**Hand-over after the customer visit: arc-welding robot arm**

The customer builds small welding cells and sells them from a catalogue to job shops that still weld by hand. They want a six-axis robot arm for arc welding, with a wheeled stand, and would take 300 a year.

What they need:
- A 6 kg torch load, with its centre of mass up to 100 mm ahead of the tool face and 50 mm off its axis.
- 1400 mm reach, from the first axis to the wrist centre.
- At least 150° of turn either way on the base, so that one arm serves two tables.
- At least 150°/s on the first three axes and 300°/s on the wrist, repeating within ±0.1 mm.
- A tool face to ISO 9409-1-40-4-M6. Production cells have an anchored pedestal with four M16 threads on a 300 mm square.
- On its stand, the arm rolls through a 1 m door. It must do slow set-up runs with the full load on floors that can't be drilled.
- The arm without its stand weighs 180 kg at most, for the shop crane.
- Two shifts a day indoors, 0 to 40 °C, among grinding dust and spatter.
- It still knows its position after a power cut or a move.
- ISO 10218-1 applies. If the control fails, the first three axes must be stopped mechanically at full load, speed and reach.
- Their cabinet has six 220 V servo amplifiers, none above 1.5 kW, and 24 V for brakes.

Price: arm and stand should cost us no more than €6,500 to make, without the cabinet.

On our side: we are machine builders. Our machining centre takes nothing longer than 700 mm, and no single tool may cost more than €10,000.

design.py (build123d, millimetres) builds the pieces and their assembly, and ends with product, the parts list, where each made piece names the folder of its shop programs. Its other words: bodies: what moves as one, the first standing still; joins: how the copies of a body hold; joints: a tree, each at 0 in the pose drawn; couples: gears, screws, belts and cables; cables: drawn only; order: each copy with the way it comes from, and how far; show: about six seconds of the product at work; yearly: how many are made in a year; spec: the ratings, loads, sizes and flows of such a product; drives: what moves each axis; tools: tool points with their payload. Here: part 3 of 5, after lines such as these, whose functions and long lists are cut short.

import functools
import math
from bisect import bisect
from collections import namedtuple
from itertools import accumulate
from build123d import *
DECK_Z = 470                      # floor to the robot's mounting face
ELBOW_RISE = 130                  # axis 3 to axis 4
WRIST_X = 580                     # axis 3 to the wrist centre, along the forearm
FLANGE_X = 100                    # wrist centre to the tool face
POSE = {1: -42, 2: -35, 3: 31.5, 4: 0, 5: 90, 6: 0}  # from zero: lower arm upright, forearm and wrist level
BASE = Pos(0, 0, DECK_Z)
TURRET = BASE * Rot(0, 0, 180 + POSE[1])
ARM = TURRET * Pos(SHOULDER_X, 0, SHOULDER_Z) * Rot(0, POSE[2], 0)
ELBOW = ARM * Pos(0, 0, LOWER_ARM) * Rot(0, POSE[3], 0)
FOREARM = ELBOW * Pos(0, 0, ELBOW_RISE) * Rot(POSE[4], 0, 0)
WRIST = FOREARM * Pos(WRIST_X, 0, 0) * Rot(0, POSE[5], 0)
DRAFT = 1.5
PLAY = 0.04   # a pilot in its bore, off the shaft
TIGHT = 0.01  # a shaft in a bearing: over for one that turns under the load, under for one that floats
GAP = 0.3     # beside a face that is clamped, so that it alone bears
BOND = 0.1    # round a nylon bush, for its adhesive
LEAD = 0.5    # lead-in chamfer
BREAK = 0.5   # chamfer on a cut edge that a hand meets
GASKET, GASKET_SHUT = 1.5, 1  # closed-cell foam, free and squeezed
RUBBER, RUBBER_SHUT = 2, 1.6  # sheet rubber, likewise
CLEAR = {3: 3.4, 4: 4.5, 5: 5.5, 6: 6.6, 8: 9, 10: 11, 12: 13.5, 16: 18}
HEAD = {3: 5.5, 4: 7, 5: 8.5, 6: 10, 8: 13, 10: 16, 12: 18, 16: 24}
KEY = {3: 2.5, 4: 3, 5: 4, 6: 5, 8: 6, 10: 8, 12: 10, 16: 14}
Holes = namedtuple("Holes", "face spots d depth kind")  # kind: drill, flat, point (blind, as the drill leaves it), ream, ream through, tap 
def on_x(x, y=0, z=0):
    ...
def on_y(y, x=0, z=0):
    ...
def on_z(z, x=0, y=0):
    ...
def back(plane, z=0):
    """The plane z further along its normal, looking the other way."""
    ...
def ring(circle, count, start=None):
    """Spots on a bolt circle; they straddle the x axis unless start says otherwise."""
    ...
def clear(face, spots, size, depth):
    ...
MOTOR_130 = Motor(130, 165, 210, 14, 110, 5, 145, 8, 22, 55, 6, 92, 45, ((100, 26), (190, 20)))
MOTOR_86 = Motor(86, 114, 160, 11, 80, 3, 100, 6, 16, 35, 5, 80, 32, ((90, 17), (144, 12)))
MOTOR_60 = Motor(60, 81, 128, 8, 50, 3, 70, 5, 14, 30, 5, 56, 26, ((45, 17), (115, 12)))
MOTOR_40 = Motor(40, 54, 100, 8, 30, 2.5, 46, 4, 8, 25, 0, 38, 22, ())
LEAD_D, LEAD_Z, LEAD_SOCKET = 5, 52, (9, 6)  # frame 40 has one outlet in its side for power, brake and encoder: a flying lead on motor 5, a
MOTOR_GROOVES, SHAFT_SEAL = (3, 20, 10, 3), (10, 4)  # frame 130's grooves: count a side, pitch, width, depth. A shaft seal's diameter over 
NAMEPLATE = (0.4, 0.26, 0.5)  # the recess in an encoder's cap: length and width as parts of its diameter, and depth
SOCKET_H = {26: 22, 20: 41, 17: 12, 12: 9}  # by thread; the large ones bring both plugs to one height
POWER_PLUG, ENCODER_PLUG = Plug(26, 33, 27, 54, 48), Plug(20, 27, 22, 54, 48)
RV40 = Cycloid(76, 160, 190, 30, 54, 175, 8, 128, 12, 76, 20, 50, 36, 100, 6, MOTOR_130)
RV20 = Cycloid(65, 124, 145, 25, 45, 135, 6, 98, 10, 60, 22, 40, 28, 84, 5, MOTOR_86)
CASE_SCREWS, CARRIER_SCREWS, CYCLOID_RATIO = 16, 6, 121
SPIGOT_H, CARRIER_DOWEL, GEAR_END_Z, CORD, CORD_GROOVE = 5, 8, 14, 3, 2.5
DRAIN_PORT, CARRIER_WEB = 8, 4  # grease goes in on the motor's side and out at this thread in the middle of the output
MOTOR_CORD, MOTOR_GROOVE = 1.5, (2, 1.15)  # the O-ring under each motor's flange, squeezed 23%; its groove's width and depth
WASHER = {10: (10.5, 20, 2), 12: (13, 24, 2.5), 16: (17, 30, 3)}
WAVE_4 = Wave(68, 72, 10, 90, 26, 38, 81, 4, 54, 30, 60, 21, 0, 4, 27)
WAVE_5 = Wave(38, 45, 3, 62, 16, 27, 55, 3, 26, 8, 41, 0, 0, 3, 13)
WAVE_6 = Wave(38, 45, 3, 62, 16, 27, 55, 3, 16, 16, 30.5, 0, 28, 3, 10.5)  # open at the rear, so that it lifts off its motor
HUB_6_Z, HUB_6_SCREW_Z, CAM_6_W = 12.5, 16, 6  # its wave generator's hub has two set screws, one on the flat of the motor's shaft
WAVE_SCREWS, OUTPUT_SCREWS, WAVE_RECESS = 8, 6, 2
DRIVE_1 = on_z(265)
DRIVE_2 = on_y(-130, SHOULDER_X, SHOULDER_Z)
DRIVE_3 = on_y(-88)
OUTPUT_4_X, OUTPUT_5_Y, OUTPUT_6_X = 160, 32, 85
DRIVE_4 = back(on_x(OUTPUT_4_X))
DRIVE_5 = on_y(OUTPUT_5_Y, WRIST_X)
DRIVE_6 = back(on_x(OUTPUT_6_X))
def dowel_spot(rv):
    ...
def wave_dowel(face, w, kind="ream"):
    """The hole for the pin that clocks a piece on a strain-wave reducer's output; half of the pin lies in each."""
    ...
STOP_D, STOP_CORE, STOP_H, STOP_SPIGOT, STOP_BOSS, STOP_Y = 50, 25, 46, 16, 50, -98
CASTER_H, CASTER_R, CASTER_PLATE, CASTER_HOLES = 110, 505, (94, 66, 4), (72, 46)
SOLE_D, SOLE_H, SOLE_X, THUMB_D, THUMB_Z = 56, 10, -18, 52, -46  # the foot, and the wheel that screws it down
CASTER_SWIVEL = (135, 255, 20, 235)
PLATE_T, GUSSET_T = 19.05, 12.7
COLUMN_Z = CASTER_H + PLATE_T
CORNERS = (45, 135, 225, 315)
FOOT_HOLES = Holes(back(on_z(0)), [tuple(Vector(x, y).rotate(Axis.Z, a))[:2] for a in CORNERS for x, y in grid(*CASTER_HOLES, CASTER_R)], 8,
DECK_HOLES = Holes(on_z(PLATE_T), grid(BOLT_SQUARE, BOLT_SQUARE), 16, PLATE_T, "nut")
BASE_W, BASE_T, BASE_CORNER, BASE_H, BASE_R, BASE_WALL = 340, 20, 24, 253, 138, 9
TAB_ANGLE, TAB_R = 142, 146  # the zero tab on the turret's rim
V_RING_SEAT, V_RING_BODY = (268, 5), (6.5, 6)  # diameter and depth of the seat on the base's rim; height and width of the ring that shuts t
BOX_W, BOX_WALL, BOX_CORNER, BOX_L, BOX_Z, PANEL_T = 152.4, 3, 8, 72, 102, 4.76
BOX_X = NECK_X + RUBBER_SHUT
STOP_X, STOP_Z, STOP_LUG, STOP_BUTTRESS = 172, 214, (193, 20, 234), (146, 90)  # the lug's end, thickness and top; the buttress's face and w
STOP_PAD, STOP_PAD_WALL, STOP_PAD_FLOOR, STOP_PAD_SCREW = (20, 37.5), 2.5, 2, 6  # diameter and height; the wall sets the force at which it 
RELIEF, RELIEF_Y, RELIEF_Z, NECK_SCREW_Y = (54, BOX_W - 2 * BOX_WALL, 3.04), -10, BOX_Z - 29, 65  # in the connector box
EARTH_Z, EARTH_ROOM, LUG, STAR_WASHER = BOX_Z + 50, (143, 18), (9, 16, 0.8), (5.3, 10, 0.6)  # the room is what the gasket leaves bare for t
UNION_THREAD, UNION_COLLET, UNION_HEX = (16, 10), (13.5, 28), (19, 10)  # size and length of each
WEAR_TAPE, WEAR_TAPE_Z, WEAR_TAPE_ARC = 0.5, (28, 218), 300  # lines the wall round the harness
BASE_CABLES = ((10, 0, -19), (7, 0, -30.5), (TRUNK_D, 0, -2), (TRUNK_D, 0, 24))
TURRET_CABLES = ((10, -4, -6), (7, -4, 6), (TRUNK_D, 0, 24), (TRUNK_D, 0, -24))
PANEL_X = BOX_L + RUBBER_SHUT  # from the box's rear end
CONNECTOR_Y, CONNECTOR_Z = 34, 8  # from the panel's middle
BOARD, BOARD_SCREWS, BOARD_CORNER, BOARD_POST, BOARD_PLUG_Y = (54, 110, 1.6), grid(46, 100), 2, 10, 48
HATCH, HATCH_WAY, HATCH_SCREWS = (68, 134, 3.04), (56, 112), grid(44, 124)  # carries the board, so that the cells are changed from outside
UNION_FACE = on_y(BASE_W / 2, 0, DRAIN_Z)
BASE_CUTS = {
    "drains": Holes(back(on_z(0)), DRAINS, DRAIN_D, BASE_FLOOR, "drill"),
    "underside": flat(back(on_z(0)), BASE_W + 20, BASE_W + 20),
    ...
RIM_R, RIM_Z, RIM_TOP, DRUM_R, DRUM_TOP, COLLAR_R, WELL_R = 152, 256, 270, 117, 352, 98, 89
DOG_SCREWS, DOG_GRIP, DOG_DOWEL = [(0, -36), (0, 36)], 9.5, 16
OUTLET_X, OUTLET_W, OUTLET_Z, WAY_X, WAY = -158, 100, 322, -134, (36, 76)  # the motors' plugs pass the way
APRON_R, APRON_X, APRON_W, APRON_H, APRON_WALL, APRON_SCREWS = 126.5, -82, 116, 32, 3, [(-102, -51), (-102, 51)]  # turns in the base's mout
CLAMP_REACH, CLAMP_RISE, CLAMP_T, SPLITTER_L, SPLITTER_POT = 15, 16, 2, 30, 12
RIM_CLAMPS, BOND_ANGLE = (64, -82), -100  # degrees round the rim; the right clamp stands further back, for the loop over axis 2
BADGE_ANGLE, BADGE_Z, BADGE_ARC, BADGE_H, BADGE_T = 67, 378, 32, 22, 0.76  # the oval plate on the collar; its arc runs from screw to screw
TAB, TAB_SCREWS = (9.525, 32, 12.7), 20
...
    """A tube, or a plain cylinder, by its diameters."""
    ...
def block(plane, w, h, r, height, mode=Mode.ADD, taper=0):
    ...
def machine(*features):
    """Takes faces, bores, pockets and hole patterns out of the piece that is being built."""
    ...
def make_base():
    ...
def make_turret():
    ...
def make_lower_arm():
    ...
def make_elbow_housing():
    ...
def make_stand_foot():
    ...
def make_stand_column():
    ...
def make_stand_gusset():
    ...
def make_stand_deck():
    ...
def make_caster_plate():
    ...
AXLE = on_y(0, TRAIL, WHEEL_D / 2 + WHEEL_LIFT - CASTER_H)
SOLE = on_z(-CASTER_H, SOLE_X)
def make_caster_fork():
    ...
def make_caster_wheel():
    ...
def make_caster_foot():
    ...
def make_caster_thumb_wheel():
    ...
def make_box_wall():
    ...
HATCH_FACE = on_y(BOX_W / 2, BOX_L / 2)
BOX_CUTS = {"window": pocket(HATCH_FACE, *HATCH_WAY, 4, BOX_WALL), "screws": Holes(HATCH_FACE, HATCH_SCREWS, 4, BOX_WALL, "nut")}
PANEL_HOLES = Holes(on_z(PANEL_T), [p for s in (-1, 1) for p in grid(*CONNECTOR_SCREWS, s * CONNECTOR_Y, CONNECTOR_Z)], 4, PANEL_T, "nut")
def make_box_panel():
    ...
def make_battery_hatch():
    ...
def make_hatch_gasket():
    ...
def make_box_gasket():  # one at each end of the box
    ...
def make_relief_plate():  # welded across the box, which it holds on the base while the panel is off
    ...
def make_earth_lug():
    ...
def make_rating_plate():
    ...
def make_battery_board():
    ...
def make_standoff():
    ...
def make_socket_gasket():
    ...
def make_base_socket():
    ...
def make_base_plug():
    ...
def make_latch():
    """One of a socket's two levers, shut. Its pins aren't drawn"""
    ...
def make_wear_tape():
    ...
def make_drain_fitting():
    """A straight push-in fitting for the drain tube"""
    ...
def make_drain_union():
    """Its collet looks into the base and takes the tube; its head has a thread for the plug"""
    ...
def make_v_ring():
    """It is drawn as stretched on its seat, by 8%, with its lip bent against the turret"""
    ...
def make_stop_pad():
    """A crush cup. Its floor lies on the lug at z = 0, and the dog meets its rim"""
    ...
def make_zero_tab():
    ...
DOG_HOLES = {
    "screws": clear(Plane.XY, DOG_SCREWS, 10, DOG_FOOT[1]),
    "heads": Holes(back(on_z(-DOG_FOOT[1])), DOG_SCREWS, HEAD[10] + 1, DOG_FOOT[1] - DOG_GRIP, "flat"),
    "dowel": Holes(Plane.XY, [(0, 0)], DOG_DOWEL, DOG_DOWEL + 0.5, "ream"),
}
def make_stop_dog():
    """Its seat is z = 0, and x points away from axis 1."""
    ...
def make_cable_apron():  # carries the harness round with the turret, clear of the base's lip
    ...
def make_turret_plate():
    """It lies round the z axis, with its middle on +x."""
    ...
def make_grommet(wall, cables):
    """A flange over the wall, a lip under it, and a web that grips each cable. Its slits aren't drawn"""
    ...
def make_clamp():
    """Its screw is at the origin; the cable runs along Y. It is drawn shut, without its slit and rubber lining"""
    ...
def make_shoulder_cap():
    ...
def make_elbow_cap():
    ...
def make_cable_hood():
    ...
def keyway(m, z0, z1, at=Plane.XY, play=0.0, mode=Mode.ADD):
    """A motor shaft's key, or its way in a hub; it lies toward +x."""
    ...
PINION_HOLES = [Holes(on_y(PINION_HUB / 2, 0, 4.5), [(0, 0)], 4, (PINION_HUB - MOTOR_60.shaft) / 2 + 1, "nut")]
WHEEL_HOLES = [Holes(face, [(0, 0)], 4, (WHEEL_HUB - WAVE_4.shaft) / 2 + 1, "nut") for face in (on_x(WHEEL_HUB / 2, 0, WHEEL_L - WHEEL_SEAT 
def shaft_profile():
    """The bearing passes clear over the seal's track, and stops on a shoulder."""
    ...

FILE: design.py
def make_output_shaft():
    with BuildPart() as shaft:
        turned(sum(shaft_profile(), []), on_x(0))
        machine(*SHAFT_HOLES.values(), SHAFT_SLOT)
    return shaft.part


def guide_profile():
    r, way, flange, x, end = GUIDE_D / 2, GUIDE_WAY / 2, (GUIDE_FLANGE[0] - PLAY) / 2, OUTPUT_4_X + GAP, GUIDE_END
    outside = [(r - GAP, GUIDE_X), (r, GUIDE_X + 1), (r, x), (flange - LEAD, x), (flange, x + LEAD), (flange, end - LEAD), (flange - LEAD, end)]
    inside = [(way + LEAD, end), (way, end - LEAD), (way, GUIDE_X)]
    return outside, inside


def make_guide_tube():
    with BuildPart() as tube:
        turned(sum(guide_profile(), []), on_x(0))
    return tube.part


def make_guide_liner():
    """Its collar lies on the guide tube's rear end, and its barb springs out in the front chamfer; a pull on the collar frees it."""
    r, collar, barb = (GUIDE_WAY - LINER_PLAY) / 2, LINER_COLLAR[0] / 2, GUIDE_WAY / 2 + LINER_BARB[0]
    way, rear, catch, front = r - LINER_WALL, GUIDE_X - LINER_COLLAR[1], GUIDE_END + 0.1, GUIDE_END + LINER_BARB[1]
    with BuildPart() as liner:
        turned([(way, rear, 1.5), (collar, rear), (collar, GUIDE_X), (r, GUIDE_X), (r, catch), (barb, catch), (r, front), (way, front)], on_x(0))
        block(on_x(rear, 0, r), LINER_SLIT, 2 * r, 0.5, front - rear, Mode.SUBTRACT)
    return liner.part


# ================================================================ forearm and wrist
def tube_profile():
    pilot, seat, end = (JOINT_PILOT - PLAY) / 2, (SEAL_4[0] + PLAY) / 2, FORK_X + JOINT_SPIGOT
    outside = [(TUBE_ROOT_R - 1, TUBE_X), (TUBE_ROOT_R, TUBE_X + 1), (TUBE_ROOT_R, TUBE_X + 8), (TUBE_R + 6, TUBE_CONE_X - 28), (TUBE_R + 2.5, TUBE_CONE_X - 10), (TUBE_R + 0.6, TUBE_CONE_X + 8), (TUBE_R, TUBE_CONE_X + 26),
               (TUBE_R, FORK_X - JOINT_T), (JOINT_R - BREAK, FORK_X - JOINT_T), (JOINT_R, FORK_X - JOINT_T + BREAK), (JOINT_R, FORK_X - BREAK), (JOINT_R - BREAK, FORK_X),
               (pilot, FORK_X), (pilot, end - LEAD), (pilot - LEAD, end)]
    inside = [(TUBE_WAY_R, end), (TUBE_WAY_R, TUBE_WEB_X + 2), (TUBE_SEAT_R, TUBE_WEB_X + 2), (TUBE_SEAT_R, TUBE_WEB_X), (TUBE_MOUTH[0], TUBE_WEB_X),
              (TUBE_MOUTH[0], TUBE_WEB_X - TUBE_MOUTH[1]), (SHAFT_WAY / 2, TUBE_WEB_X - TUBE_MOUTH[1]), (SHAFT_WAY / 2, SHAFT_END_X), (seat, SHAFT_END_X), (seat, TUBE_X + LEAD), (seat + LEAD, TUBE_X)]
    return outside, inside


def make_forearm_tube():
    with BuildPart() as tube:
        turned(sum(tube_profile(), []), on_x(0))
        machine(*TUBE_HOLES.values())
    return tube.part


def cover_dome(wall):
    r = POCKET_R + 0.5 - wall
    with BuildPart() as dome:
        block(Plane.XY, BELT_SPAN + 2 * r, 2 * r, r, COVER_H - wall, taper=DRAFT)
        fillet(dome.edges().group_by(Axis.Z)[-1], 5 - wall)
    return dome.part


def cover_outside():
    with BuildPart() as cover:
        block(Plane.XY, BELT_SPAN + 2 * COVER_R, 2 * COVER_R, COVER_R, COVER_T, taper=DRAFT)
        fillet(cover.edges().group_by(Axis.Z)[-1], 1)
        add(cover_dome(0))
        fillet(cover.faces().filter_by(Axis.Z).sort_by(Axis.Z)[1].inner_wires()[0].edges(), COVER_ROOT)
        machine(clear(on_z(COVER_T), COVER_SCREWS, 3, COVER_T))
    return cover.part


def make_side_cover():
    with BuildPart() as cover:
        add(cover_outside())
        add(cover_dome(COVER_WALL), mode=Mode.SUBTRACT)
        fillet(cover.edges(Select.LAST).group_by(Axis.Z)[0], COVER_MOUTH)
    return cover.part


def gasket(outside, inside, screw_spots, screw=3):
    with BuildPart() as foam:
        block(Plane.XY, *outside, GASKET)
        block(Plane.XY, *inside, GASKET, Mode.SUBTRACT)
        machine(clear(on_z(GASKET), screw_spots, screw, GASKET))
    return foam.part


def make_cover_gasket():
    return gasket(*COVER_GASKET, COVER_SCREWS)


def make_tensioner():
    with BuildPart() as plate:
        extrude(outline([(-21.5, -22, 6), (2, -31, 4), (42, -31, 3), (42, 31, 3), (2, 31, 4), (-21.5, 22, 6)]), TENSIONER_T, dir=(0, 0, 1))
        Hole(MOTOR_40.pilot / 2 + 0.1)
        machine(clear(on_z(TENSIONER_T), ring(MOTOR_40.circle, 4), 4, TENSIONER_T))
        for x, y in TENSIONER_SCREWS:
            block(on_z(0, x, y), CLEAR[4] + TENSIONER_SLOT, CLEAR[4], CLEAR[4] / 2, TENSIONER_T, Mode.SUBTRACT)
    return plate.part


def trunnion_profile():
    journal, pilot, ring_z, way = (BEARING_5[0] - TIGHT) / 2, (TRUNNION_D - PLAY) / 2, -FLOOR_Y - WRIST_RIGHT, TRUNNION_WAY / 2
    shoulder, end = ring_z + GAP, ring_z - BEARING_5[2] - 1  # the bearing floats; reducer 5 locates the wrist
    outside = [(journal - LEAD, end), (journal, end + LEAD), (journal, shoulder), (journal + 1.8, shoulder), (journal + 1.8, shoulder + 2), (pilot - LEAD, shoulder + 2), (pilot, shoulder + 2 + LEAD), (pilot, 0), (TRUNNION_FLANGE / 2, 0), (TRUNNION_FLANGE / 2, TRUNNION_T)]
    inside = [(TRUNNION_MOUTH[0] / 2, TRUNNION_T), (way, TRUNNION_T - TRUNNION_MOUTH[1]), (way, end)]
    return outside, inside


def make_trunnion():
    with BuildPart() as trunnion:
        turned(sum(trunnion_profile(), []))
        machine(TRUNNION_HOLES)
    return trunnion.part


BAND_Z = -COUPLING_Y - MOTOR_40.frame / 2  # the band's middle, from the side of motor 6
BAND_BEND = COIL_R[0] / (1 + math.sqrt(2))  # in the drum it turns through 135 degrees, from the plug onto the hub
DRUM_TURN = -45  # where the slit and its key lie, from the wrist's nose


def make_cable_bush():
    """It stands on the side of motor 6. Its flange is open toward the nose, so that the motor slides out with its socket."""
    flange, r, way = (DRIVER_WAY - 3 * BOND) / 2, BUSH_D / 2, BUSH_WAY / 2
    with BuildPart() as bush:
        turned([(way + 1, 0), (flange - LEAD, 0), (flange, LEAD), (flange, BUSH_FLANGE), (r, BUSH_FLANGE), (r, BUSH_L), (way + GAP, BUSH_L), (way, BUSH_L - 1), (way, BUSH_BARB_Z), (way + 1, BUSH_BARB_Z)])
        block(on_z(0, flange), 2 * flange, LEAD_WAY[1], 1, BUSH_FLANGE, Mode.SUBTRACT)
        with BuildSketch(on_z(BUSH_FLANGE).rotated((0, 0, DRUM_TURN))), Locations((way - 0.5, 0)):
            Rectangle(2, DRUM_SLIT - 2 * DRUM_PLAY)
        extrude(amount=BUSH_L - BUSH_FLANGE - 1)
    return bush.part


def make_cable_drum():
    """It holds the band's plug on motor 6's socket. The band slides in along the slit in its stem, which then takes the bush's key."""
    stem, barb, hub, flange = (BUSH_WAY - DRUM_PLAY) / 2, BUSH_WAY / 2 + DRUM_BARB, DRUM_HUB / 2, DRUM_FLANGE[0] / 2
    low, high, catch = BAND_Z - BAND_W / 2 - 0.5, BAND_Z + BAND_W / 2 + BAND_PLAY, BUSH_BARB_Z - 0.1
    with BuildPart() as drum:
        turned([(DRUM_WAY / 2, 2), (stem - 0.3, 2), (barb, catch - 0.5), (stem, catch), (stem, BUSH_L), (BUSH_D / 2, BUSH_L), (BUSH_D / 2, low - 6), (hub, low), (hub, high), (flange, high, 0.5),
                (flange, high + DRUM_FLANGE[1], 0.5), (0, high + DRUM_FLANGE[1]), (0, high - 0.5), (DRUM_WAY / 2, high - 0.5)])
        sleeve(0, DRUM_KNOB[0], 0, DRUM_KNOB[1], on_z(high + DRUM_FLANGE[1]))
        block(on_z(0, BUSH_D / 2 - 3), 6.4, DRUM_SLIT, 0.2, high - 0.5, Mode.SUBTRACT)
        with BuildSketch() as fingers, PolarLocations(stem, 4):
            Rectangle(stem, DRUM_FINGERS[0])
        extrude(fingers.sketch, DRUM_FINGERS[1], mode=Mode.SUBTRACT)
        with BuildSketch() as slot:
            SlotArc(CenterArc((BAND_BEND, -BAND_BEND), BAND_BEND, 90, -135, mode=Mode.PRIVATE), BAND_T + 0.3)
        extrude(slot.sketch, high - 0.5, mode=Mode.SUBTRACT)
    return drum.part


def make_band_plug():  # moulded on the band
    with BuildPart() as plug:
        sleeve(0, COUPLING_D, 1, BAND_Z + BAND_W / 2 + 0.5)
        sleeve(0, LEAD_SOCKET[0], 1, LEAD_SOCKET[1], mode=Mode.SUBTRACT)
    return plug.part


def make_coil_cup():
    """It sits over the trunnion's flange. The band leaves it toward -x, through a slot that grips it."""
    middle, bore_r, skirt = -COUPLING_Y - FLOOR_Y, CUP_BORE / 2, TRUNNION_FLANGE / 2 + 0.2
    floor, top, r = middle - BAND_W / 2 - BAND_PLAY, middle + BAND_W / 2 + 0.5, bore_r + CUP_WALL
    with BuildPart() as cup:
        turned([(skirt, 0), (skirt + CUP_WALL, 0), (skirt + CUP_WALL, floor), (r, floor + 1), (r, top), (0, top), (0, TRUNNION_T), (skirt, TRUNNION_T)])
        block(on_z(0, (CUP_SCREW_X - CUP_TAB[0] / 2 - skirt) / 2), -CUP_SCREW_X + CUP_TAB[0] / 2 - skirt, CUP_TAB[0], 2, CUP_TAB[1])
        block(on_z(TRUNNION_T, -CUP_EXIT[1] / 2, 3.5 - r), CUP_EXIT[1], 7, 1, top - TRUNNION_T)
        sleeve(0, CUP_BORE, floor, top, mode=Mode.SUBTRACT)
        sleeve(0, DRUM_HUB + 2, 0, floor, mode=Mode.SUBTRACT)
        mouth, slot = [(0, -bore_r), (0, 3 - bore_r), (2 - CUP_EXIT[0], 3 - bore_r)], [(-CUP_EXIT[0] - 2, 1), (-CUP_EXIT[1], 1), (-CUP_EXIT[1], -1), (-CUP_EXIT[0] - 2, -1)]
        extrude(outline(mouth + [(x, side * BAND_GRIP / 2 - COIL_R[1]) for x, side in slot], on_z(floor)), top - floor, dir=(0, 0, 1), mode=Mode.SUBTRACT)
        machine(Holes(back(on_z(TRUNNION_T)), TRUNNION_SCREWS, 8.4, 2.5, "flat"), clear(on_z(CUP_TAB[1]), [(CUP_SCREW_X, 0)], 4, CUP_TAB[1]))
    return cup.part


def make_coupling(plug):
    """One half of an in-line connector. The harness comes in at z = 0."""
    r, nose, tail, middle = COUPLING_D / 2, LEAD_SOCKET[0] / 2, LEAD_D / 2 + 1.5, COUPLING_L / 2
    with BuildPart() as half:
        if plug:
            turned([(nose, middle - 8), (r, middle - 8), (r, COUPLING_L - 6), (tail, COUPLING_L), (0, COUPLING_L), (0, middle), (nose, middle)])
        else:
            turned([(0, 0), (tail, 0), (r, 6), (r, middle - 9), (nose, middle - 9), (nose, middle), (0, middle)])
    return half.part


def make_coupling_clip():
    height = -COUPLING_Y - FLOOR_Y
    with BuildPart() as clip:
        block(Plane.XY, 10, 2 * COUPLING_Z + COUPLING_D + 4, 2, height + 4)
        block(on_z(3), 12, 2 * COUPLING_Z - COUPLING_D - 4, 0.5, height + 4, Mode.SUBTRACT)
        for side in (-1, 1):
            sleeve(0, COUPLING_D, -6, 6, on_x(0, side * COUPLING_Z, height), Mode.SUBTRACT)
        machine(clear(on_z(3), [(0, 0)], 4, 3))
    return clip.part


def adapter_profile():  # both its faces get flange sealant, which keeps reducer 6's grease in
    r, way = (WAVE_6.flange - PLAY) / 2, MOTOR_40.pilot / 2 + 0.01
    return [(r - LEAD, 0), (r, LEAD), (r, ADAPTER_T)], [(way, ADAPTER_T), (way, LEAD), (way + LEAD, 0)]


def make_motor_adapter():
    with BuildPart() as adapter:
        turned(sum(adapter_profile(), []))
        machine(*ADAPTER_HOLES.values())
    return adapter.part


SEAL_6_X = OUTPUT_6_X + 1


def nose_cap_profile():
    way, room, seat, stop = (WAVE_6.nose + PLAY) / 2, TOOL_D / 2 + 0.5, SEAL_6[1] / 2, WAVE_6.output / 2 + 0.8
    floor, end = FLANGE_X - TOOL_T - 0.5, OUTPUT_6_X - WAVE_6.nose_z + 0.5
    outside = [(WRIST_NOSE_R - BREAK, WRIST_FRONT), (WRIST_NOSE_R, WRIST_FRONT + BREAK), (WRIST_NOSE_R, WRIST_FRONT + 11), (NOSE_CAP_R, NOSE_CAP_X - 1), (NOSE_CAP_R - 1, NOSE_CAP_X)]
    return outside, [(room, NOSE_CAP_X), (room, floor), (seat + LEAD, floor), (seat, floor - LEAD), (seat, SEAL_6_X), (stop, SEAL_6_X), (stop, end), (way, end), (way, WRIST_FRONT + LEAD), (way + LEAD, WRIST_FRONT)]


def make_nose_cap():
    with BuildPart() as cap:
        turned(sum(nose_cap_profile(), []), on_x(0))
        machine(*NOSE_CAP_HOLES.values(), NOSE_CAP_ZERO)
    return cap.part


def flange_profile():
    r, pilot, rear, recess = TOOL_D / 2 - 0.01, (WAVE_6.recess - PLAY) / 2, OUTPUT_6_X - WAVE_RECESS, TOOL_RECESS / 2
    track, step = SEAL_6[0] / 2, OUTPUT_6_X + GAP
    outside = [(pilot - LEAD, rear), (pilot, rear + LEAD), (pilot, step), (track - LEAD, step), (track, step + 1), (track, FLANGE_X - TOOL_T), (r - BREAK, FLANGE_X - TOOL_T), (r, FLANGE_X - TOOL_T + BREAK),
               (r, FLANGE_X - LEAD), (r - LEAD, FLANGE_X)]
    return outside, [(recess + LEAD, FLANGE_X), (recess, FLANGE_X - LEAD), (recess, FLANGE_X - TOOL_RECESS_H), (0, FLANGE_X - TOOL_RECESS_H), (0, rear)]


def make_tool_flange():
    with BuildPart() as flange:
        turned(sum(flange_profile(), []), on_x(0))
        machine(*FLANGE_HOLES.values(), FLANGE_ZERO)
    return flange.part


REAR_CAP_GRIP = 5


def make_cap_gasket():
    return gasket(*CAP_GASKET, REAR_CAP_SCREWS)


def make_rear_cap():
    with BuildPart() as cap:
        block(Plane.XY, WRIST_BOX, WRIST_BOX, WRIST_CORNER, REAR_CAP_H)
        fillet(cap.edges().group_by(Axis.Z)[-1], 3)
        block(Plane.XY, WRIST_ROOM, WRIST_ROOM, 8, REAR_CAP_H - 3, Mode.SUBTRACT)
        machine(clear(on_z(REAR_CAP_GRIP), REAR_CAP_SCREWS, 3, REAR_CAP_GRIP))
        for x, y in REAR_CAP_SCREWS:
            block(on_z(REAR_CAP_GRIP, 1.2 * x, 1.2 * y), 16, 16, 3.2, REAR_CAP_H, Mode.SUBTRACT)
    return cap.part


# ================================================================ servo motors, bought
def motor_bands(m):
    """Where the windings end and where the brake ends."""
    return round(0.8 * (m.length - m.cap_l)), m.length - m.cap_l


def motor_body(m, z0, z1):
    """A length of the frame, with a flute for each screw and its driver."""
    with BuildSketch(on_z(z0)) as sketch:
        Rectangle(m.frame, m.frame)
        Circle(m.corner / 2 if m is MOTOR_40 else m.circle / 2 - 1, mode=Mode.INTERSECT)
        if m is not MOTOR_40:
            with Locations(ring(m.circle, 4)):
                Circle(HEAD[m.screw] / 2 + 3, mode=Mode.SUBTRACT)
        if m is MOTOR_130:
            count, pitch, width, depth = MOTOR_GROOVES
            with PolarLocations(m.frame / 2, 4), GridLocations(0, pitch, 1, count):
                Rectangle(2 * depth, width, mode=Mode.SUBTRACT)
    return extrude(sketch.sketch, z1 - z0)


def socket_plane(m, k):
    """The mouth of the power (0) or encoder (1) socket."""
    z, thread = m.sockets[k]
    return Plane(((m.cap if k else m.frame) / 2 + SOCKET_H[thread], 0, z), (0, 0, 1), (1, 0, 0))


def motor_socket(m, k):
    thread = m.sockets[k][1]
    sleeve(0, thread, -SOCKET_H[thread] - 4, 0, socket_plane(m, k))
    block(socket_plane(m, k).offset(-SOCKET_H[thread] - 4), thread + 4, thread + 4, 2, 6.5)


def shaft_seal(m):
    """The oil seal in each motor's pilot"""
    return m.shaft + 2, m.shaft + 2 + SHAFT_SEAL[0], SHAFT_SEAL[1]


def make_stator(m):
    end = motor_bands(m)[0]
    with BuildPart() as stator:
        with BuildSketch():
            Rectangle(m.frame, m.frame)
            Circle(m.corner / 2, mode=Mode.INTERSECT)
        extrude(amount=m.flange)
        motor_body(m, m.flange, end)
        r = (m.pilot - PLAY) / 2
        turned([(0, 0), (r, 0), (r, LEAD - m.pilot_h), (r - LEAD, -m.pilot_h), (0, -m.pilot_h)])
        if m.sockets:
            motor_socket(m, 0)
        sleeve(0, shaft_seal(m)[1], -m.pilot_h, SHAFT_SEAL[1] - m.pilot_h, mode=Mode.SUBTRACT)
        sleeve(0, m.shaft + 2.1, -m.pilot_h, end, mode=Mode.SUBTRACT)
        sleeve(0, m.frame / 2 + 1, m.flange + 5, end - 5, mode=Mode.SUBTRACT)
        machine(Holes(back(Plane.XY), ring(m.circle, 4), m.screw if m is MOTOR_40 else CLEAR[m.screw], m.flange, "drill"))
    return stator.part


def make_brake(m):
    z0, z1 = motor_bands(m)
    with BuildPart() as brake:
        motor_body(m, z0, z1)
        sleeve(0, m.shaft + 2.1, z0, z1, mode=Mode.SUBTRACT)
        sleeve(0, 0.7 * m.frame + 1, z0 + 3, z0 + 8, mode=Mode.SUBTRACT)
    return brake.part


def make_encoder(m):
    z0, r = motor_bands(m)[1], m.cap / 2
    with BuildPart() as encoder:
        turned([(r - 3, z0), (r, z0), (r, m.length, m.cap / 12), (0, m.length), (0, m.length - 3), (r - 8, m.length - 3), (r - 8, z0 + 12), (0, z0 + 12), (0, z0 + 9), (r - 3, z0 + 9)])
        if m.sockets:
            motor_socket(m, 1)
            block(back(on_z(m.length)), round(NAMEPLATE[1] * m.cap), round(NAMEPLATE[0] * m.cap), 1.5, NAMEPLATE[2], Mode.SUBTRACT)
    return encoder.part


TIE_DEPTH = 18


def make_rotor(m, tie=0):
    end, rear = motor_bands(m)
    r, journal, core, disc = m.shaft / 2, m.shaft / 2 + 1, m.frame / 4, 0.35 * m.frame
    with BuildPart() as rotor:
        turned([(0, -m.shaft_l), (r - LEAD, -m.shaft_l), (r, LEAD - m.shaft_l), (r, -m.pilot_h), (journal, -m.pilot_h), (journal, m.flange + 6), (core, m.flange + 6), (core, end - 6), (journal, end - 6),
                (journal, end + 4), (disc, end + 4), (disc, end + 7), (journal, end + 7), (journal, rear + 6), (m.cap / 4, rear + 6), (m.cap / 4, rear + 8), (0, rear + 8)])
        if m.key:
            keyway(m, 3 - m.shaft_l, -m.pilot_h - 5)
        else:
            block(on_z(-m.shaft_l, r + 1.5), 4, m.shaft, 0.5, 18, Mode.SUBTRACT)
        if tie:
            sleeve(0, tie, -m.shaft_l, TIE_DEPTH - m.shaft_l, mode=Mode.SUBTRACT)
    return rotor.part


def make_plug(p):
    """A right-angle plug; the socket's mouth is z = 0, and the cable leaves toward +x."""
    grip = p.thread / 2
    with BuildPart() as plug:
        turned([(p.thread / 2, -grip), (p.nut / 2, -grip), (p.nut / 2, 0.3 * p.thread), (p.body / 2 - 0.5, 0.3 * p.thread + 1), (p.body / 2 - 0.5, p.rise), (0, p.rise), (0, 0), (p.thread / 2, 0)])
        turned([(0, -p.body / 2 - 1), (p.body / 2, -p.body / 2 - 1, p.body / 3), (p.body / 2, 0.55 * p.reach), (p.body / 2 + 1.5, 0.55 * p.reach), (p.body / 2 + 1.5, 0.8 * p.reach), (0.4 * p.body, p.reach), (0, p.reach)], on_x(0, 0, p.rise))
    return plug.part


# ================================================================ reducers, bought; their teeth aren't drawn
def bearing_rooms(rv):
    return (9, 9 + rv.length // 5), (rv.length - 2 - rv.length // 5, rv.length - 2)


def main_bearing(rv):
    return rv.nose - 10, rv.nose + 14, rv.length // 5


def make_case(rv):
    r, groove = (rv.pilot - PLAY) / 2, rv.seat_z + 8
    with BuildPart() as case:
        turned([(rv.nose / 2 + 0.5, 7), (r, 7), (r, rv.flange_z), (rv.flange / 2, rv.flange_z), (rv.flange / 2, rv.seat_z), (r, rv.seat_z), (r, groove - 2), (rv.pilot / 2 - CORD_GROOVE, groove - 2),
                (rv.pilot / 2 - CORD_GROOVE, groove + 2), (r, groove + 2), (r, rv.length - 1), (r - 1, rv.length), (rv.nose / 2 + 0.5, rv.length)])
        for z0, z1 in bearing_rooms(rv):
            sleeve(0, main_bearing(rv)[1], z0, z1, mode=Mode.SUBTRACT)
        machine(clear(on_z(rv.seat_z), ring(rv.circle, CASE_SCREWS), rv.screw, rv.seat_z - rv.flange_z))
    return case.part


def make_carrier(rv):
    r, spigot = rv.nose / 2, (rv.spigot - PLAY) / 2
    with BuildPart() as carrier:
        turned([(0, -SPIGOT_H), (spigot - LEAD, -SPIGOT_H), (spigot, LEAD - SPIGOT_H), (spigot, 0), (r, 0), (r, rv.length), (rv.sleeve / 2 + 1, rv.length), (rv.sleeve / 2 + 1, CARRIER_WEB), (0, CARRIER_WEB)])
        sleeve(0, DRAIN_PORT, -SPIGOT_H, CARRIER_WEB, mode=Mode.SUBTRACT)
        for z0, z1 in bearing_rooms(rv):
            sleeve(main_bearing(rv)[0] - 0.05, 2 * r, z0 - 0.05, z1 + 0.05, mode=Mode.SUBTRACT)
        machine(Holes(back(Plane.XY), ring(rv.bolt_circle, CARRIER_SCREWS), rv.bolt, 2 * rv.bolt + 1, "drill"), Holes(back(Plane.XY), dowel_spot(rv), CARRIER_DOWEL, 11, "drill"))
    return carrier.part


def make_input_gear(rv):
    m, r = rv.motor, rv.sleeve / 2
    shaft_end, top = rv.motor_z - m.shaft_l, rv.motor_z - m.pilot_h - 1
    with BuildPart() as pinion:
        turned([(CLEAR[rv.tie] / 2, GEAR_END_Z), (0.6 * r, GEAR_END_Z), (0.6 * r, shaft_end - 14), (r, shaft_end - 8), (r, top), (m.shaft / 2 + 0.01, top), (m.shaft / 2 + 0.01, shaft_end), (CLEAR[rv.tie] / 2, shaft_end)])
        keyway(m, shaft_end + 1, top, play=0.02, mode=Mode.SUBTRACT)
    return pinion.part


def roller_ring(w):
    return w.output - 5, w.nose - 3, w.flange_z - w.nose_z - 6


def make_wave_case(w):
    way, nose, flange = w.output / 2 + 0.5, (w.nose - PLAY) / 2, (w.flange - PLAY) / 2
    lid = [(w.shaft / 2 + 6, w.length), (w.shaft / 2 + 6, w.length + 0.2 * w.hollow + 2), (w.shaft / 2 + 0.05, w.length + 0.2 * w.hollow + 2), (w.shaft / 2 + 0.05, w.length - 1), (way, w.length - 1)]
    rear = [(way, w.length)] if w is WAVE_6 else lid
    with BuildPart() as case:
        turned([(way, w.nose_z), (nose - LEAD, w.nose_z), (nose, w.nose_z + LEAD), (nose, w.flange_z), (flange, w.flange_z), (flange, w.length), *rear])
        sleeve(0, roller_ring(w)[1], w.nose_z + 3, w.flange_z - 3, mode=Mode.SUBTRACT)
        machine(clear(on_z(w.length), ring(w.circle, WAVE_SCREWS), w.screw, w.length - w.flange_z))
    return case.part


def wave_floor(w):
    return WAVE_RECESS if w is WAVE_6 else 0


def make_flexspline(w):
    r, way = (w.output - PLAY) / 2, w.hollow / 2
    with BuildPart() as cup:
        turned([(way, 0), (r - LEAD, 0), (r, LEAD), (r, w.length - 2), (r - 1, w.length - 2), (r - 1, w.flange_z), (way, w.flange_z)])
        sleeve(roller_ring(w)[0] - 0.05, w.output, w.nose_z + 2.95, w.flange_z - 2.95, mode=Mode.SUBTRACT)
        if w.recess:
            sleeve(0, w.recess, 0, WAVE_RECESS, mode=Mode.SUBTRACT)
        if w is WAVE_6:
            sleeve(0, MOTOR_40.shaft + 1, 7, w.flange_z, mode=Mode.SUBTRACT)
            sleeve(0, w.shaft + 2, HUB_6_Z - 0.5, w.flange_z, mode=Mode.SUBTRACT)
        machine(Holes(back(Plane.XY, wave_floor(w)), ring(w.bolt_circle, OUTPUT_SCREWS), 4, 9, "drill"), wave_dowel(back(Plane.XY, wave_floor(w)), w, "drill"))
    return cup.part


def make_wave_generator(w):
    r, cam, way = w.shaft / 2, w.output / 2 - 1.2, w.hollow / 2
    with BuildPart() as generator:
        turned([(way, w.flange_z + 0.1), (cam, w.flange_z + 0.1), (cam, w.length - 1.1), (r, w.length - 1.1), (r, w.shaft_z), (way, w.shaft_z)])
        for flat_at in ([(r + 1.5, 0), (0, r + 1.5)] if w.hollow else [(r + 1.5, 0)]):
            block(on_z(w.shaft_z - 10, *flat_at), *((4, 12) if flat_at[0] else (12, 4)), 0.5, 10, Mode.SUBTRACT)
    return generator.part


HUB_6_HOLES = [Holes(face(WAVE_6.shaft / 2, 0, HUB_6_SCREW_Z), [(0, 0)], 3, WAVE_6.shaft / 2 - 3, "nut") for face in (on_x, on_y)]


def make_wave_generator_6():
    """It stops on the shoulder of the motor's shaft."""
    w, way, top = WAVE_6, MOTOR_40.shaft / 2 + 0.01, WAVE_6.length - 1.1
    hub, cam = w.shaft / 2, w.output / 2 - 1.2
    with BuildPart() as generator:
        turned([(way, HUB_6_Z), (hub, HUB_6_Z), (hub, top - CAM_6_W), (cam, top - CAM_6_W), (cam, top), (way + 1, top), (way + 1, w.shaft_z), (way, w.shaft_z)])
        machine(*HUB_6_HOLES)
    return generator.part


# ================================================================ standard parts
def make_ring(inside, outside, width):
    with BuildPart() as part:
        sleeve(inside, outside, 0, width)
    return part.part


def make_race(size, outer):
    """A ring of a ball bearing. The row of balls is drawn as one bead on the inner ring"""
    inside, outside, width = size
    pitch, ball = (inside + outside) / 2, 0.27 * (outside - inside)
    with BuildPart() as race:
        sleeve(*((pitch + 0.1, outside) if outer else (inside, pitch)), 0, width)
        with Locations((0, 0, width / 2)):
            Torus(pitch / 2, ball / 2 + 0.05 * outer, mode=Mode.SUBTRACT if outer else Mode.ADD)
    return race.part


def make_lip_seal(inside, outside, width):
    r, big = inside / 2, outside / 2 + 0.05
    with BuildPart() as seal:
        turned([(big, 0), (big, width), (r + 1, width), (r - 0.1, 0.4 * width), (r + 1.2, 0.3 * width), (r + 2, width - 1.2), (big - 1.2, width - 1.2), (big - 1.2, 0)])
    return seal.part


def make_oring(inside, cord):
    with BuildPart() as part:
        Torus((inside + cord) / 2, cord / 2)
    return part.part

def make_pulley(flanged):
    """Only the motor's has flanges, so that the belt slips on over the other."""
    r, flange = PULLEY_D / 2, (PULLEY_W - BELT_W - 1) / 2
    with BuildPart() as pulley:
        with BuildSketch():
            Circle(r)
            with PolarLocations(r - 0.3, PULLEY_TEETH, 180 / PULLEY_TEETH):
                Circle(0.9, mode=Mode.SUBTRACT)
        extrude(amount=PULLEY_W)
        for z in (0, PULLEY_W - flange) if flanged else ():
            sleeve(0, 2 * r + 5, z, z + flange)
        sleeve(0, MOTOR_40.shaft + 0.02, 0, PULLEY_W, mode=Mode.SUBTRACT)
        sleeve(0, 3, 0, r + 1, on_x(0, 0, PULLEY_W / 2), Mode.SUBTRACT)
    return pulley.part


def make_belt():  # its teeth aren't drawn
    with BuildPart() as belt:
        for r, mode in ((PULLEY_D / 2 + BELT_T, Mode.ADD), (PULLEY_D / 2, Mode.SUBTRACT)):
            block(Plane.XY, BELT_SPAN + 2 * r, 2 * r, r, BELT_W, mode)
    return belt.part


def make_nipple():
    with BuildPart() as nipple:
        extrude(hexagon(Plane.XY, 7), 3)
        turned([(0, -5.5), (3, -5.5), (3, 1), (2.3, 3), (2.3, 7), (3.2, 8.5), (2, 11), (0, 11)])
    return nipple.part


def make_lock_nut():
    with BuildPart() as nut:
        extrude(hexagon(Plane.XY, 8), 4.7)
        sleeve(0, 7.5, 4.7, 6.2)
        sleeve(0, 5, 0, 6.2, mode=Mode.SUBTRACT)
    return nut.part


def make_screw(name):
    """A standard screw by its name; the origin lies under its head."""
    standard, size = name.split()
    d, length = (int(v) for v in size[1:].split("x"))
    tip = min(0.12 * d, 0.6)
    with BuildPart() as screw:
        turned([(0, -length), (d / 2 - tip, -length), (d / 2, tip - length), (d / 2, 0), (0, 0)])
        if standard == "ISO4017":
            extrude(hexagon(Plane.XY, HEAD[d]), 0.66 * d)
        elif standard == "ISO4026":
            extrude(hexagon(back(Plane.XY), d / 2), 1.9, mode=Mode.SUBTRACT)
        else:
            r, h, key = (HEAD[d] / 2, d, KEY[d]) if standard == "ISO4762" else (0.95 * d, 0.55 * d, KEY[d] - 0.5)
            turned([(0, 0), (r, 0), (r, 0.9 * h), (r - 0.1 * h, h), (0, h)] if standard == "ISO4762" else [(0, 0), (r, 0), (r, 0.15 * h), (0.9 * r, 0.4 * h), (0.42 * r, h), (0, h)])
            extrude(hexagon(back(Plane.XY, h), key), 0.55 * h, mode=Mode.SUBTRACT)
    return screw.part


# ================================================================ where the copies sit
def on(link, plane, z=0, turn=0):
    return link * plane.offset(z).location * Rot(0, 0, turn)


def seats(link, holes, grip=0):
    """A place over each hole of a pattern, grip above its face."""
    return [on(link, holes.face, grip) * Pos(*s) for s in holes.spots]


def exits(link, holes):
    """A place at the far end of each hole of a pattern, looking out of it."""
    return [place * Rot(180, 0, 0) for place in seats(link, holes, -holes.depth)]


FOOT_AT, DECK_AT = Pos(0, 0, CASTER_H), Pos(0, 0, DECK_Z - PLATE_T)
CASTERS = [FOOT_AT * Rot(0, 0, a) * Pos(CASTER_R, 0) for a in CORNERS]
FORKS = [place * Rot(0, 0, swivel - a) for place, a, swivel in zip(CASTERS, CORNERS, CASTER_SWIVEL)]
WASHERS = seats(DECK_AT, DECK_HOLES, BASE_T)
BOX_AT = BASE * Pos(BOX_X, 0, BOX_Z)
BOX_GASKETS = [on(BOX_AT, on_x(x)) for x in (-RUBBER_SHUT, PANEL_X - RUBBER)]
PANEL_AT = on(BOX_AT, on_x(PANEL_X))
SOCKETS = [PANEL_AT * Pos(s * CONNECTOR_Y, CONNECTOR_Z, PANEL_T + RUBBER_SHUT) for s in (-1, 1)]
RELIEF_AT = on(BASE, BASE_CUTS["relief screws"].face, RUBBER_SHUT, -90)
BONDS = [TURRET * Rot(0, 0, BOND_ANGLE) * Pos(TAB_R, 0, RIM_TOP) * Rot(0, 0, 140), on(ARM, BOND_SPOT)]
EARTHS = [*[place * Rot(0, 0, turn) for place, turn in zip(seats(BASE, BASE_CUTS["earth screws"]), (90, -90))], *BONDS]
HATCH_AT = on(BOX_AT, HATCH_FACE, GASKET_SHUT)
BOARD_AT = on(BOX_AT, back(HATCH_FACE, GASKET_SHUT + HATCH[2] - BOARD_POST))
PADS = [BASE * Pos(STOP_X, side * STOP_LUG[1] / 2, STOP_Z) * Rot(-side * 90, 0, 0) for side in (-1, 1)]
DOG_AT = TURRET * Pos(STOP_X, 0, RIM_Z)
STOPS = [on(link, cuts[name].face) for link, cuts, name in ((TURRET, TURRET_CUTS, "rear stop screw"), (TURRET, TURRET_CUTS, "front stop screw"), (ELBOW, ELBOW_CUTS, "stop screw"))]
REDUCERS = [on(BASE, DRIVE_1), on(TURRET, DRIVE_2), on(ELBOW, DRIVE_3), on(FOREARM, DRIVE_4), on(FOREARM, DRIVE_5), on(WRIST, DRIVE_6)]
CASES = [on(TURRET, DRIVE_1), on(TURRET, DRIVE_2), on(ELBOW, DRIVE_3)]
CARRIERS = [on(BASE, DRIVE_1), on(ARM, SHOULDER_HUB.drive), on(ARM, ELBOW_HUB.drive)]
DRAINS_AT = [on(carrier, back(Plane.XY, -SPIGOT_H)) for carrier in CARRIERS]
UNION_AT = on(BASE, UNION_FACE)
MOTORS = [on(TURRET, MOTOR_1, 0, 180), on(TURRET, MOTOR_2, 0, 90), on(ELBOW, MOTOR_3), on(ELBOW, MOTOR_4, 0, 90), on(FOREARM, MOTOR_5), on(WRIST, MOTOR_6)]
KINDS = [MOTOR_130, MOTOR_130, MOTOR_86, MOTOR_60, MOTOR_40, MOTOR_40]
ELBOWS = {(0, 0): 180, (0, 1): 135, (1, 0): -70, (1, 1): -105, (2, 0): 45, (2, 1): 90, (3, 0): -130, (3, 1): 130}  # how each plug is turned on its socket
PLUGS = {(n, k): on(MOTORS[n], socket_plane(KINDS[n], k), 0, turn) for (n, k), turn in ELBOWS.items()}
MOTOR_SEALS = [motor * Pos(0, 0, -MOTOR_GROOVE[1] / 2) for motor in MOTORS[:4]]
SHAFT_SEALS = [motor * Pos(0, 0, -m.pilot_h) for motor, m in zip(MOTORS, KINDS)]
HUB_WASHERS = {12: exits(ARM, ARM_CUTS["shoulder screws"]), 10: exits(ARM, ARM_CUTS["elbow screws"])}
HUBS = [on(ARM, back(on_y(HUB_OUT, 0, hub.z)), 0, turn) for hub, turn in ((SHOULDER_HUB, 0), (ELBOW_HUB, -360 / CAP_SCREWS))]
CLAMPS = [*[TURRET * Rot(0, 0, a) * Pos(TAB_R, 0, RIM_TOP) for a in RIM_CLAMPS], *[hub * Pos(CLAMP_REACH, 0, CAP_T) for hub in HUBS], on(ELBOW, on_y(CLAMP_AT[1], CLAMP_AT[0], CLAMP_AT[2]), 0, -90)]
TRUNK_WAYS = [on(clamp, on_y(0, -CLAMP_REACH, CLAMP_RISE)) for clamp in CLAMPS]  # z runs along the cable
SPLITTERS = [TRUNK_WAYS[0] * Rot(180, 0, 0), TRUNK_WAYS[4] * Rot(180, 0, 0)]
AXIS_4 = on_x(0, 0, ELBOW_RISE)
PINION_AT = MOTORS[3] * Pos(0, 0, ELBOW_REAR - PINION_X[0]) * Rot(180, 0, 0)
WHEEL_AT = on(FOREARM, on_x(WHEEL_X[0]), 0, 180 / WHEEL_TEETH)
GENERATOR_4 = WHEEL_AT * Pos(0, 0, OUTPUT_4_X - WHEEL_X[0]) * Rot(180, 0, 0) * Rot(0, 0, -90)
NOSE_RING_AT = ELBOW * Pos(0, 0, ELBOW_RISE)
PULLEYS = [on(FOREARM, on_y(PULLEY_Y, x)) for x in (MOTOR_5_X, WRIST_X)]
TENSIONER_AT = on(FOREARM, on_y(FLOOR_Y, MOTOR_5_X))
TRUNNION_AT = on(FOREARM, back(on_y(-FLOOR_Y, WRIST_X)))
BEARING_5_AT = on(WRIST, on_y(WRIST_RIGHT))
BUSH_AT = on(WRIST, back(on_y(-MOTOR_40.frame / 2)))
DRUM_AT = BUSH_AT * Rot(0, 0, DRUM_TURN)
COUPLINGS = {n: on(FOREARM, on_x(COUPLING_X, COUPLING_Y, z)) for n, z in ((5, COUPLING_Z), (6, -COUPLING_Z))}
CLIP_AT = on(FOREARM, FORK_CUTS["clip screw"].face)
COVERS = [on(FOREARM, FORK_CUTS[f"{side} pocket"].face) for side in ("left", "right")]
REAR_CAP_AT = on(WRIST, back(on_x(WRIST_REAR)))
ADAPTER_AT = on(WRIST, back(MOTOR_6))
FLANGE = WRIST * Rot(POSE[6], 0, 0)
NIPPLES = [*seats(TURRET, TURRET_CUTS["grease 1"]), *seats(TURRET, TURRET_CUTS["grease 2"]), *seats(ELBOW, ELBOW_CUTS["grease 3"]), *seats(ELBOW, ELBOW_CUTS["gear ports"])]

# Each set of screws: its standard size, and its places. Those to ISO 4762 are class 12.9. All but the earth screws go in with medium threadlocker, which also seals their threads.
SCREWS = {
    "Caster screw": ("ISO4017 M8x16", seats(FOOT_AT, FOOT_HOLES, CASTER_PLATE[2])),
    "Anchor screw": ("ISO4762 M16x40", seats(DECK_AT, DECK_HOLES, BASE_T + WASHER[16][2])),
    "Stop screw": ("ISO4762 M12x80", [place * Pos(0, 0, STOP_SPIGOT + STOP_H) for place in STOPS]),
    "Pad screw": (f"ISO7380 M{STOP_PAD_SCREW}x10", [place * Pos(0, 0, STOP_PAD_FLOOR) for place in PADS]),
    "Dog screw": ("ISO4762 M10x25", seats(TURRET, TURRET_CUTS["dog screws"], DOG_GRIP)),
    "Apron screw": ("ISO4762 M5x40", seats(TURRET, TURRET_CUTS["apron screws"], APRON_H)),
    "Plate screw": ("ISO7380 M3x6", [p for k in (1, 2) for p in seats(TURRET, TURRET_CUTS[f"badge screw {k}"], BADGE_T)]),
    "Box screw": ("ISO4762 M5x90", seats(BASE, BASE_CUTS["box screws"], RUBBER_SHUT + PANEL_X + PANEL_T)),
    "Relief screw": ("ISO4762 M5x12", seats(BASE, BASE_CUTS["relief screws"], RUBBER_SHUT + RELIEF[2])),
    "Earth screw": ("ISO4762 M5x10", [place * Pos(0, 0, LUG[2] + STAR_WASHER[2]) for place in EARTHS]),
    "Hatch screw": ("ISO7380 M4x8", seats(BOX_AT, BOX_CUTS["screws"], GASKET_SHUT + HATCH[2])),
    "Socket screw": ("ISO4762 M4x10", seats(PANEL_AT, PANEL_HOLES, RUBBER_SHUT + 4)),
    "Board screw": ("ISO4762 M3x6", [BOARD_AT * Pos(*s, BOARD[2]) for s in BOARD_SCREWS]),
    "Carrier screw 40E": ("ISO4762 M12x40", exits(BASE, BASE_CUTS["carrier screws"]) + [place * Pos(0, 0, WASHER[12][2]) for place in HUB_WASHERS[12]]),
    "Carrier screw 20E": ("ISO4762 M10x40", [place * Pos(0, 0, WASHER[10][2]) for place in HUB_WASHERS[10]]),
    "Case screw 40E": ("ISO4762 M8x40", [p for n in (1, 2) for p in seats(TURRET, TURRET_CUTS[f"axis {n} case screws"], RV40.seat_z - RV40.flange_z)]),
    "Case screw 20E": ("ISO4762 M6x35", seats(ELBOW, ELBOW_CUTS["axis 3 case screws"], RV20.seat_z - RV20.flange_z)),
    "Motor screw 130": ("ISO4762 M8x25", [p for n in (1, 2) for p in seats(TURRET, TURRET_CUTS[f"axis {n} motor screws"], MOTOR_130.flange)]),
    "Motor screw 86": ("ISO4762 M6x20", seats(ELBOW, ELBOW_CUTS["axis 3 motor screws"], MOTOR_86.flange)),
    "Motor screw 60": ("ISO4762 M5x16", seats(ELBOW, ELBOW_CUTS["motor 4 screws"], MOTOR_60.flange)),
    "Motor screw 40": ("ISO7380 M4x10", [TENSIONER_AT * Pos(*s, TENSIONER_T) for s in ring(MOTOR_40.circle, 4)] + seats(ADAPTER_AT, ADAPTER_HOLES["motor heads"], -3)),
    "Gear screw 40E": ("ISO4762 M6x45", [on(case, back(Plane.XY, GEAR_END_Z)) for case in CASES[:2]]),
    "Gear screw 20E": ("ISO4762 M5x50", [on(CASES[2], back(Plane.XY, GEAR_END_Z))]),
    "Tab screw": ("ISO4762 M4x25", exits(TURRET, TURRET_CUTS["tab screws"])),
    "Clamp screw": ("ISO4762 M5x10", [CLAMPS[k] * Pos(0, 0, CLAMP_T) for k in (0, 1, 4)]),
    "Hub clamp screw": ("ISO4762 M5x12", [place * Pos(0, 0, CLAMP_T) for place in CLAMPS[2:4]]),
    "Grease plug": ("ISO4762 M6x6", NIPPLES[1::2]),
    "Drain plug": (f"ISO4762 M{DRAIN_PORT}x8", [UNION_AT * Pos(0, 0, UNION_HEX[1]), *DRAINS_AT[1:]]),
    "Cap screw": ("ISO7380 M4x10", [p for hub in ("shoulder", "elbow") for p in seats(ARM, ARM_CUTS[f"{hub} cap screws"], CAP_T)]),
    "Hood screw": ("ISO7380 M4x10", [p for n in (1, 2) for p in seats(ARM, ARM_CUTS[f"hood {n} screws"], HOOD_PLATE[2])]),
    "Nose ring screw": ("ISO4762 M5x20", seats(NOSE_RING_AT, CARTRIDGE_HOLES["heads"], -CARTRIDGE_HOLES["heads"].depth)),
    "Reducer 4 screw": ("ISO4762 M4x20", seats(NOSE_RING_AT, CARTRIDGE_HOLES["reducer screws"], WAVE_4.length - WAVE_4.flange_z)),
    "Output 4 screw": ("ISO4762 M4x20", exits(FOREARM, SHAFT_HOLES["screws"])),
    "Set screw M4": ("ISO4026 M4x6", seats(PINION_AT, PINION_HOLES[0]) + [p for holes in WHEEL_HOLES for p in seats(WHEEL_AT, holes, -0.5)]),
    "Set screw M3": ("ISO4026 M3x8", [on(pulley, on_x(MOTOR_40.shaft / 2 - 0.5 + 8, 0, PULLEY_W / 2)) for pulley in PULLEYS]),
    "Hub screw": ("ISO4026 M3x4", [p for holes, sunk in zip(HUB_6_HOLES, (0.5, 0)) for p in seats(REDUCERS[5], holes, -sunk)]),
    "Tube screw": ("ISO4762 M5x30", exits(FOREARM, TUBE_HOLES["root screws"])),
    "Fork screw": ("ISO4762 M5x90", seats(FOREARM, TUBE_HOLES["fork screws"], JOINT_GRIP)),
    "Clip screw": ("ISO4762 M4x10", seats(FOREARM, FORK_CUTS["clip screw"], 3)),
    "Cup screw": ("ISO4762 M4x10", seats(FOREARM, FORK_CUTS["cup screw"], CUP_TAB[1])),
    "Reducer 5 screw": ("ISO4762 M3x18", seats(FOREARM, FORK_CUTS["reducer screws"], WAVE_5.length - WAVE_5.flange_z)),
    "Output 5 screw": ("ISO4762 M4x12", exits(WRIST, WRIST_CUTS["output screws"])),
    "Tensioner screw": ("ISO4762 M4x10", seats(FOREARM, FORK_CUTS["tensioner screws"], TENSIONER_T)),
    "Trunnion screw": ("ISO7380 M4x10", seats(TRUNNION_AT, TRUNNION_HOLES)),
    "Cover screw": ("ISO7380 M3x10", [p for side in ("left", "right") for p in seats(FOREARM, FORK_CUTS[f"{side} cover screws"], GASKET_SHUT + COVER_T)]),
    "Reducer 6 screw": ("ISO4762 M3x35", exits(WRIST, NOSE_CAP_HOLES["screws"])),
    "Flange screw": ("ISO4762 M4x14", seats(FLANGE, FLANGE_HOLES["screws"])),
    "Rear cap screw": ("ISO4762 M3x12", seats(WRIST, WRIST_CUTS["cap screws"], GASKET_SHUT + REAR_CAP_GRIP)),
}


def at_each(places, piece):
    return [place * piece for place in places]


def dowel(link, holes, d, length):
    """A pin that stands half in each piece of a joint."""
    return seats(link, holes, -length / 2)[0] * make_ring(0, d, length)


def screws(name):
    return at_each(SCREWS[name][1], make_screw(SCREWS[name][0]))


if __name__ == "__main__":
    assembly = Compound(children=[
        FOOT_AT * make_stand_foot(),  # Stand foot-1
        Pos(0, 0, COLUMN_Z) * make_stand_column(),  # Stand column-1
        *at_each([Rot(0, 0, a) * Pos(0, GUSSET_T / 2, COLUMN_Z) * Rot(90, 0, 0) for a in CORNERS], make_stand_gusset()),  # Stand gusset
        DECK_AT * make_stand_deck(),  # Stand deck-1
        *at_each(CASTERS, make_caster_plate()),  # Caster plate
        *at_each(FORKS, make_caster_fork()),  # Caster fork
        *at_each([on(fork, AXLE) for fork in FORKS], make_caster_wheel()),  # Caster wheel
        *at_each([on(fork, SOLE) for fork in FORKS], make_caster_foot()),  # Caster foot
        *at_each([fork * Pos(SOLE_X, 0, THUMB_Z) for fork in FORKS], make_caster_thumb_wheel()),  # Caster thumb wheel
        BASE * make_base(),  # Base-1
        *at_each(WASHERS, make_ring(*WASHER[16])),  # Anchor washer
        *at_each(PADS, make_stop_pad()),  # Stop pad
        BASE * Rot(0, 0, 180 - WEAR_TAPE_ARC / 2) * make_wear_tape(),  # Wear tape-1
        BASE * Pos(0, 0, BASE_H - V_RING_SEAT[1]) * make_v_ring(),  # V-ring-1
        DRAINS_AT[0] * make_drain_fitting(),  # Drain fitting-1
        UNION_AT * make_drain_union(),  # Drain outlet-1
        *at_each(STOPS, make_ring(13, STOP_CORE, STOP_SPIGOT + STOP_H)),  # Stop core
        *at_each([place * Pos(0, 0, STOP_SPIGOT + 1) for place in STOPS], make_ring(STOP_CORE, STOP_D, STOP_H - 2)),  # Stop buffer
        RELIEF_AT * make_relief_plate(),  # Relief plate-1
        RELIEF_AT * Pos(0, RELIEF_Y, RELIEF[2]) * make_grommet(RELIEF[2], BASE_CABLES),  # Base grommet-1
        *at_each(EARTHS, make_earth_lug()),  # Earth lug
        *at_each([place * Pos(0, 0, LUG[2]) for place in EARTHS], make_ring(*STAR_WASHER)),  # Earth washer
        BOX_AT * make_box_wall(),  # Box wall-1
        *at_each(BOX_GASKETS, make_box_gasket()),  # Box gasket
        PANEL_AT * make_box_panel(),  # Box panel-1
        *at_each([place * Pos(0, 0, -RUBBER_SHUT) for place in SOCKETS], make_socket_gasket()),  # Socket gasket
        on(BOX_AT, back(on_y(-BOX_W / 2, BOX_L / 2, 12))) * make_rating_plate(),  # Rating plate-1
        SOCKETS[0] * make_base_socket(),  # Base socket-1
        SOCKETS[1] * make_base_socket(),  # Signal socket-1
        SOCKETS[0] * make_base_plug(),  # Base plug-1
        SOCKETS[1] * make_base_plug(),  # Signal plug-1
        *at_each([SOCKETS[0] * Rot(0, 0, a) for a in (0, 180)], make_latch()),  # Base latch
        *at_each([SOCKETS[1] * Rot(0, 0, a) for a in (0, 180)], make_latch()),  # Signal latch
        on(BOX_AT, HATCH_FACE) * make_hatch_gasket(),  # Hatch gasket-1
        HATCH_AT * make_battery_hatch(),  # Battery hatch-1
        *at_each([BOARD_AT * Pos(*s, -BOARD_POST) for s in BOARD_SCREWS], make_standoff()),  # Standoff
        BOARD_AT * make_battery_board(),  # Battery board-1
        TURRET * make_turret(),  # Turret-1
        TURRET * Rot(0, 0, TAB_ANGLE) * Pos(TAB_R, 0, RIM_Z - TAB[2]) * make_zero_tab(),  # Zero tab-1
        DOG_AT * make_stop_dog(),  # Stop dog-1
        dowel(DOG_AT, DOG_HOLES["dowel"], DOG_DOWEL, 32),  # Dog dowel-1
        TURRET * Pos(0, 0, RIM_Z) * make_cable_apron(),  # Cable apron-1
        TURRET * Pos(0, 0, BADGE_Z) * Rot(0, 0, BADGE_ANGLE) * make_turret_plate(),  # Turret plate-1
        TURRET * Pos(WAY_X, 0, OUTLET_Z) * make_grommet(11, TURRET_CABLES),  # Grommet-1
        *at_each(CLAMPS, make_clamp()),  # Cable clamp
        *at_each(NIPPLES[::2], make_nipple()),  # Grease nipple
        *at_each(CASES[:2], make_case(RV40)),  # Case 40E
        *at_each(CARRIERS[:2], make_carrier(RV40)),  # Carrier 40E
        *at_each([case * Pos(0, 0, z) for case in CASES[:2] for z, _ in bearing_rooms(RV40)], make_ring(*main_bearing(RV40))),  # Main bearing 40E
        *at_each([motor * Pos(0, 0, -RV40.motor_z) for motor in MOTORS[:2]], make_input_gear(RV40)),  # Input gear 40E
        *at_each([case * Pos(0, 0, RV40.seat_z + 8) for case in CASES[:2]], make_oring(RV40.pilot - 2 * CORD_GROOVE, CORD)),  # O-ring 40E
        *at_each(MOTOR_SEALS[:2], make_oring(MOTOR_130.pilot, MOTOR_CORD)),  # O-ring 130
        *at_each(MOTORS[:2], make_stator(MOTOR_130)),  # Stator 130
        *at_each(MOTORS[:2], make_rotor(MOTOR_130, RV40.tie)),  # Rotor 130
        *at_each(MOTORS[:2], make_brake(MOTOR_130)),  # Brake 130
        *at_each(MOTORS[:2], make_encoder(MOTOR_130)),  # Encoder 130

        *at_each(SHAFT_SEALS[:2], make_lip_seal(*shaft_seal(MOTOR_130))),  # Shaft seal 130
        *at_each([PLUGS[n, 0] for n in (0, 1)], make_plug(POWER_PLUG)),  # Power plug
        *at_each([PLUGS[n, 1] for n in (0, 1)], make_plug(ENCODER_PLUG)),  # Encoder plug
        ARM * make_lower_arm(),  # Lower arm-1
        *at_each([carrier * Pos(*dowel_spot(rv)[0], -10) for carrier, rv in zip(CARRIERS, (RV40, RV40, RV20))], make_ring(0, CARRIER_DOWEL, 20)),  # Carrier dowel
        *at_each(HUB_WASHERS[12], make_ring(*WASHER[12])),  # Shoulder washer
        *at_each(HUB_WASHERS[10], make_ring(*WASHER[10])),  # Elbow washer
        *at_each([place * Pos(0, 0, -CAP_T) * Rot(180, 0, 0) for place in CLAMPS[2:4]], make_lock_nut()),  # Hub clamp nut
        HUBS[0] * make_shoulder_cap(),  # Shoulder cap-1
        HUBS[1] * make_elbow_cap(),  # Elbow cap-1
        *at_each([on(ARM, hood_face(*hood)) for hood in HOODS], make_cable_hood()),  # Cable hood
        ELBOW * make_elbow_housing(),  # Elbow housing-1
        CASES[2] * make_case(RV20),  # Case 20E-1
        CARRIERS[2] * make_carrier(RV20),  # Carrier 20E-1
        *at_each([CASES[2] * Pos(0, 0, z) for z, _ in bearing_rooms(RV20)], make_ring(*main_bearing(RV20))),  # Main bearing 20E
        MOTORS[2] * Pos(0, 0, -RV20.motor_z) * make_input_gear(RV20),  # Input gear 20E-1
        CASES[2] * Pos(0, 0, RV20.seat_z + 8) * make_oring(RV20.pilot - 2 * CORD_GROOVE, CORD),  # O-ring 20E-1
        MOTOR_SEALS[2] * make_oring(MOTOR_86.pilot, MOTOR_CORD),  # O-ring 86-1
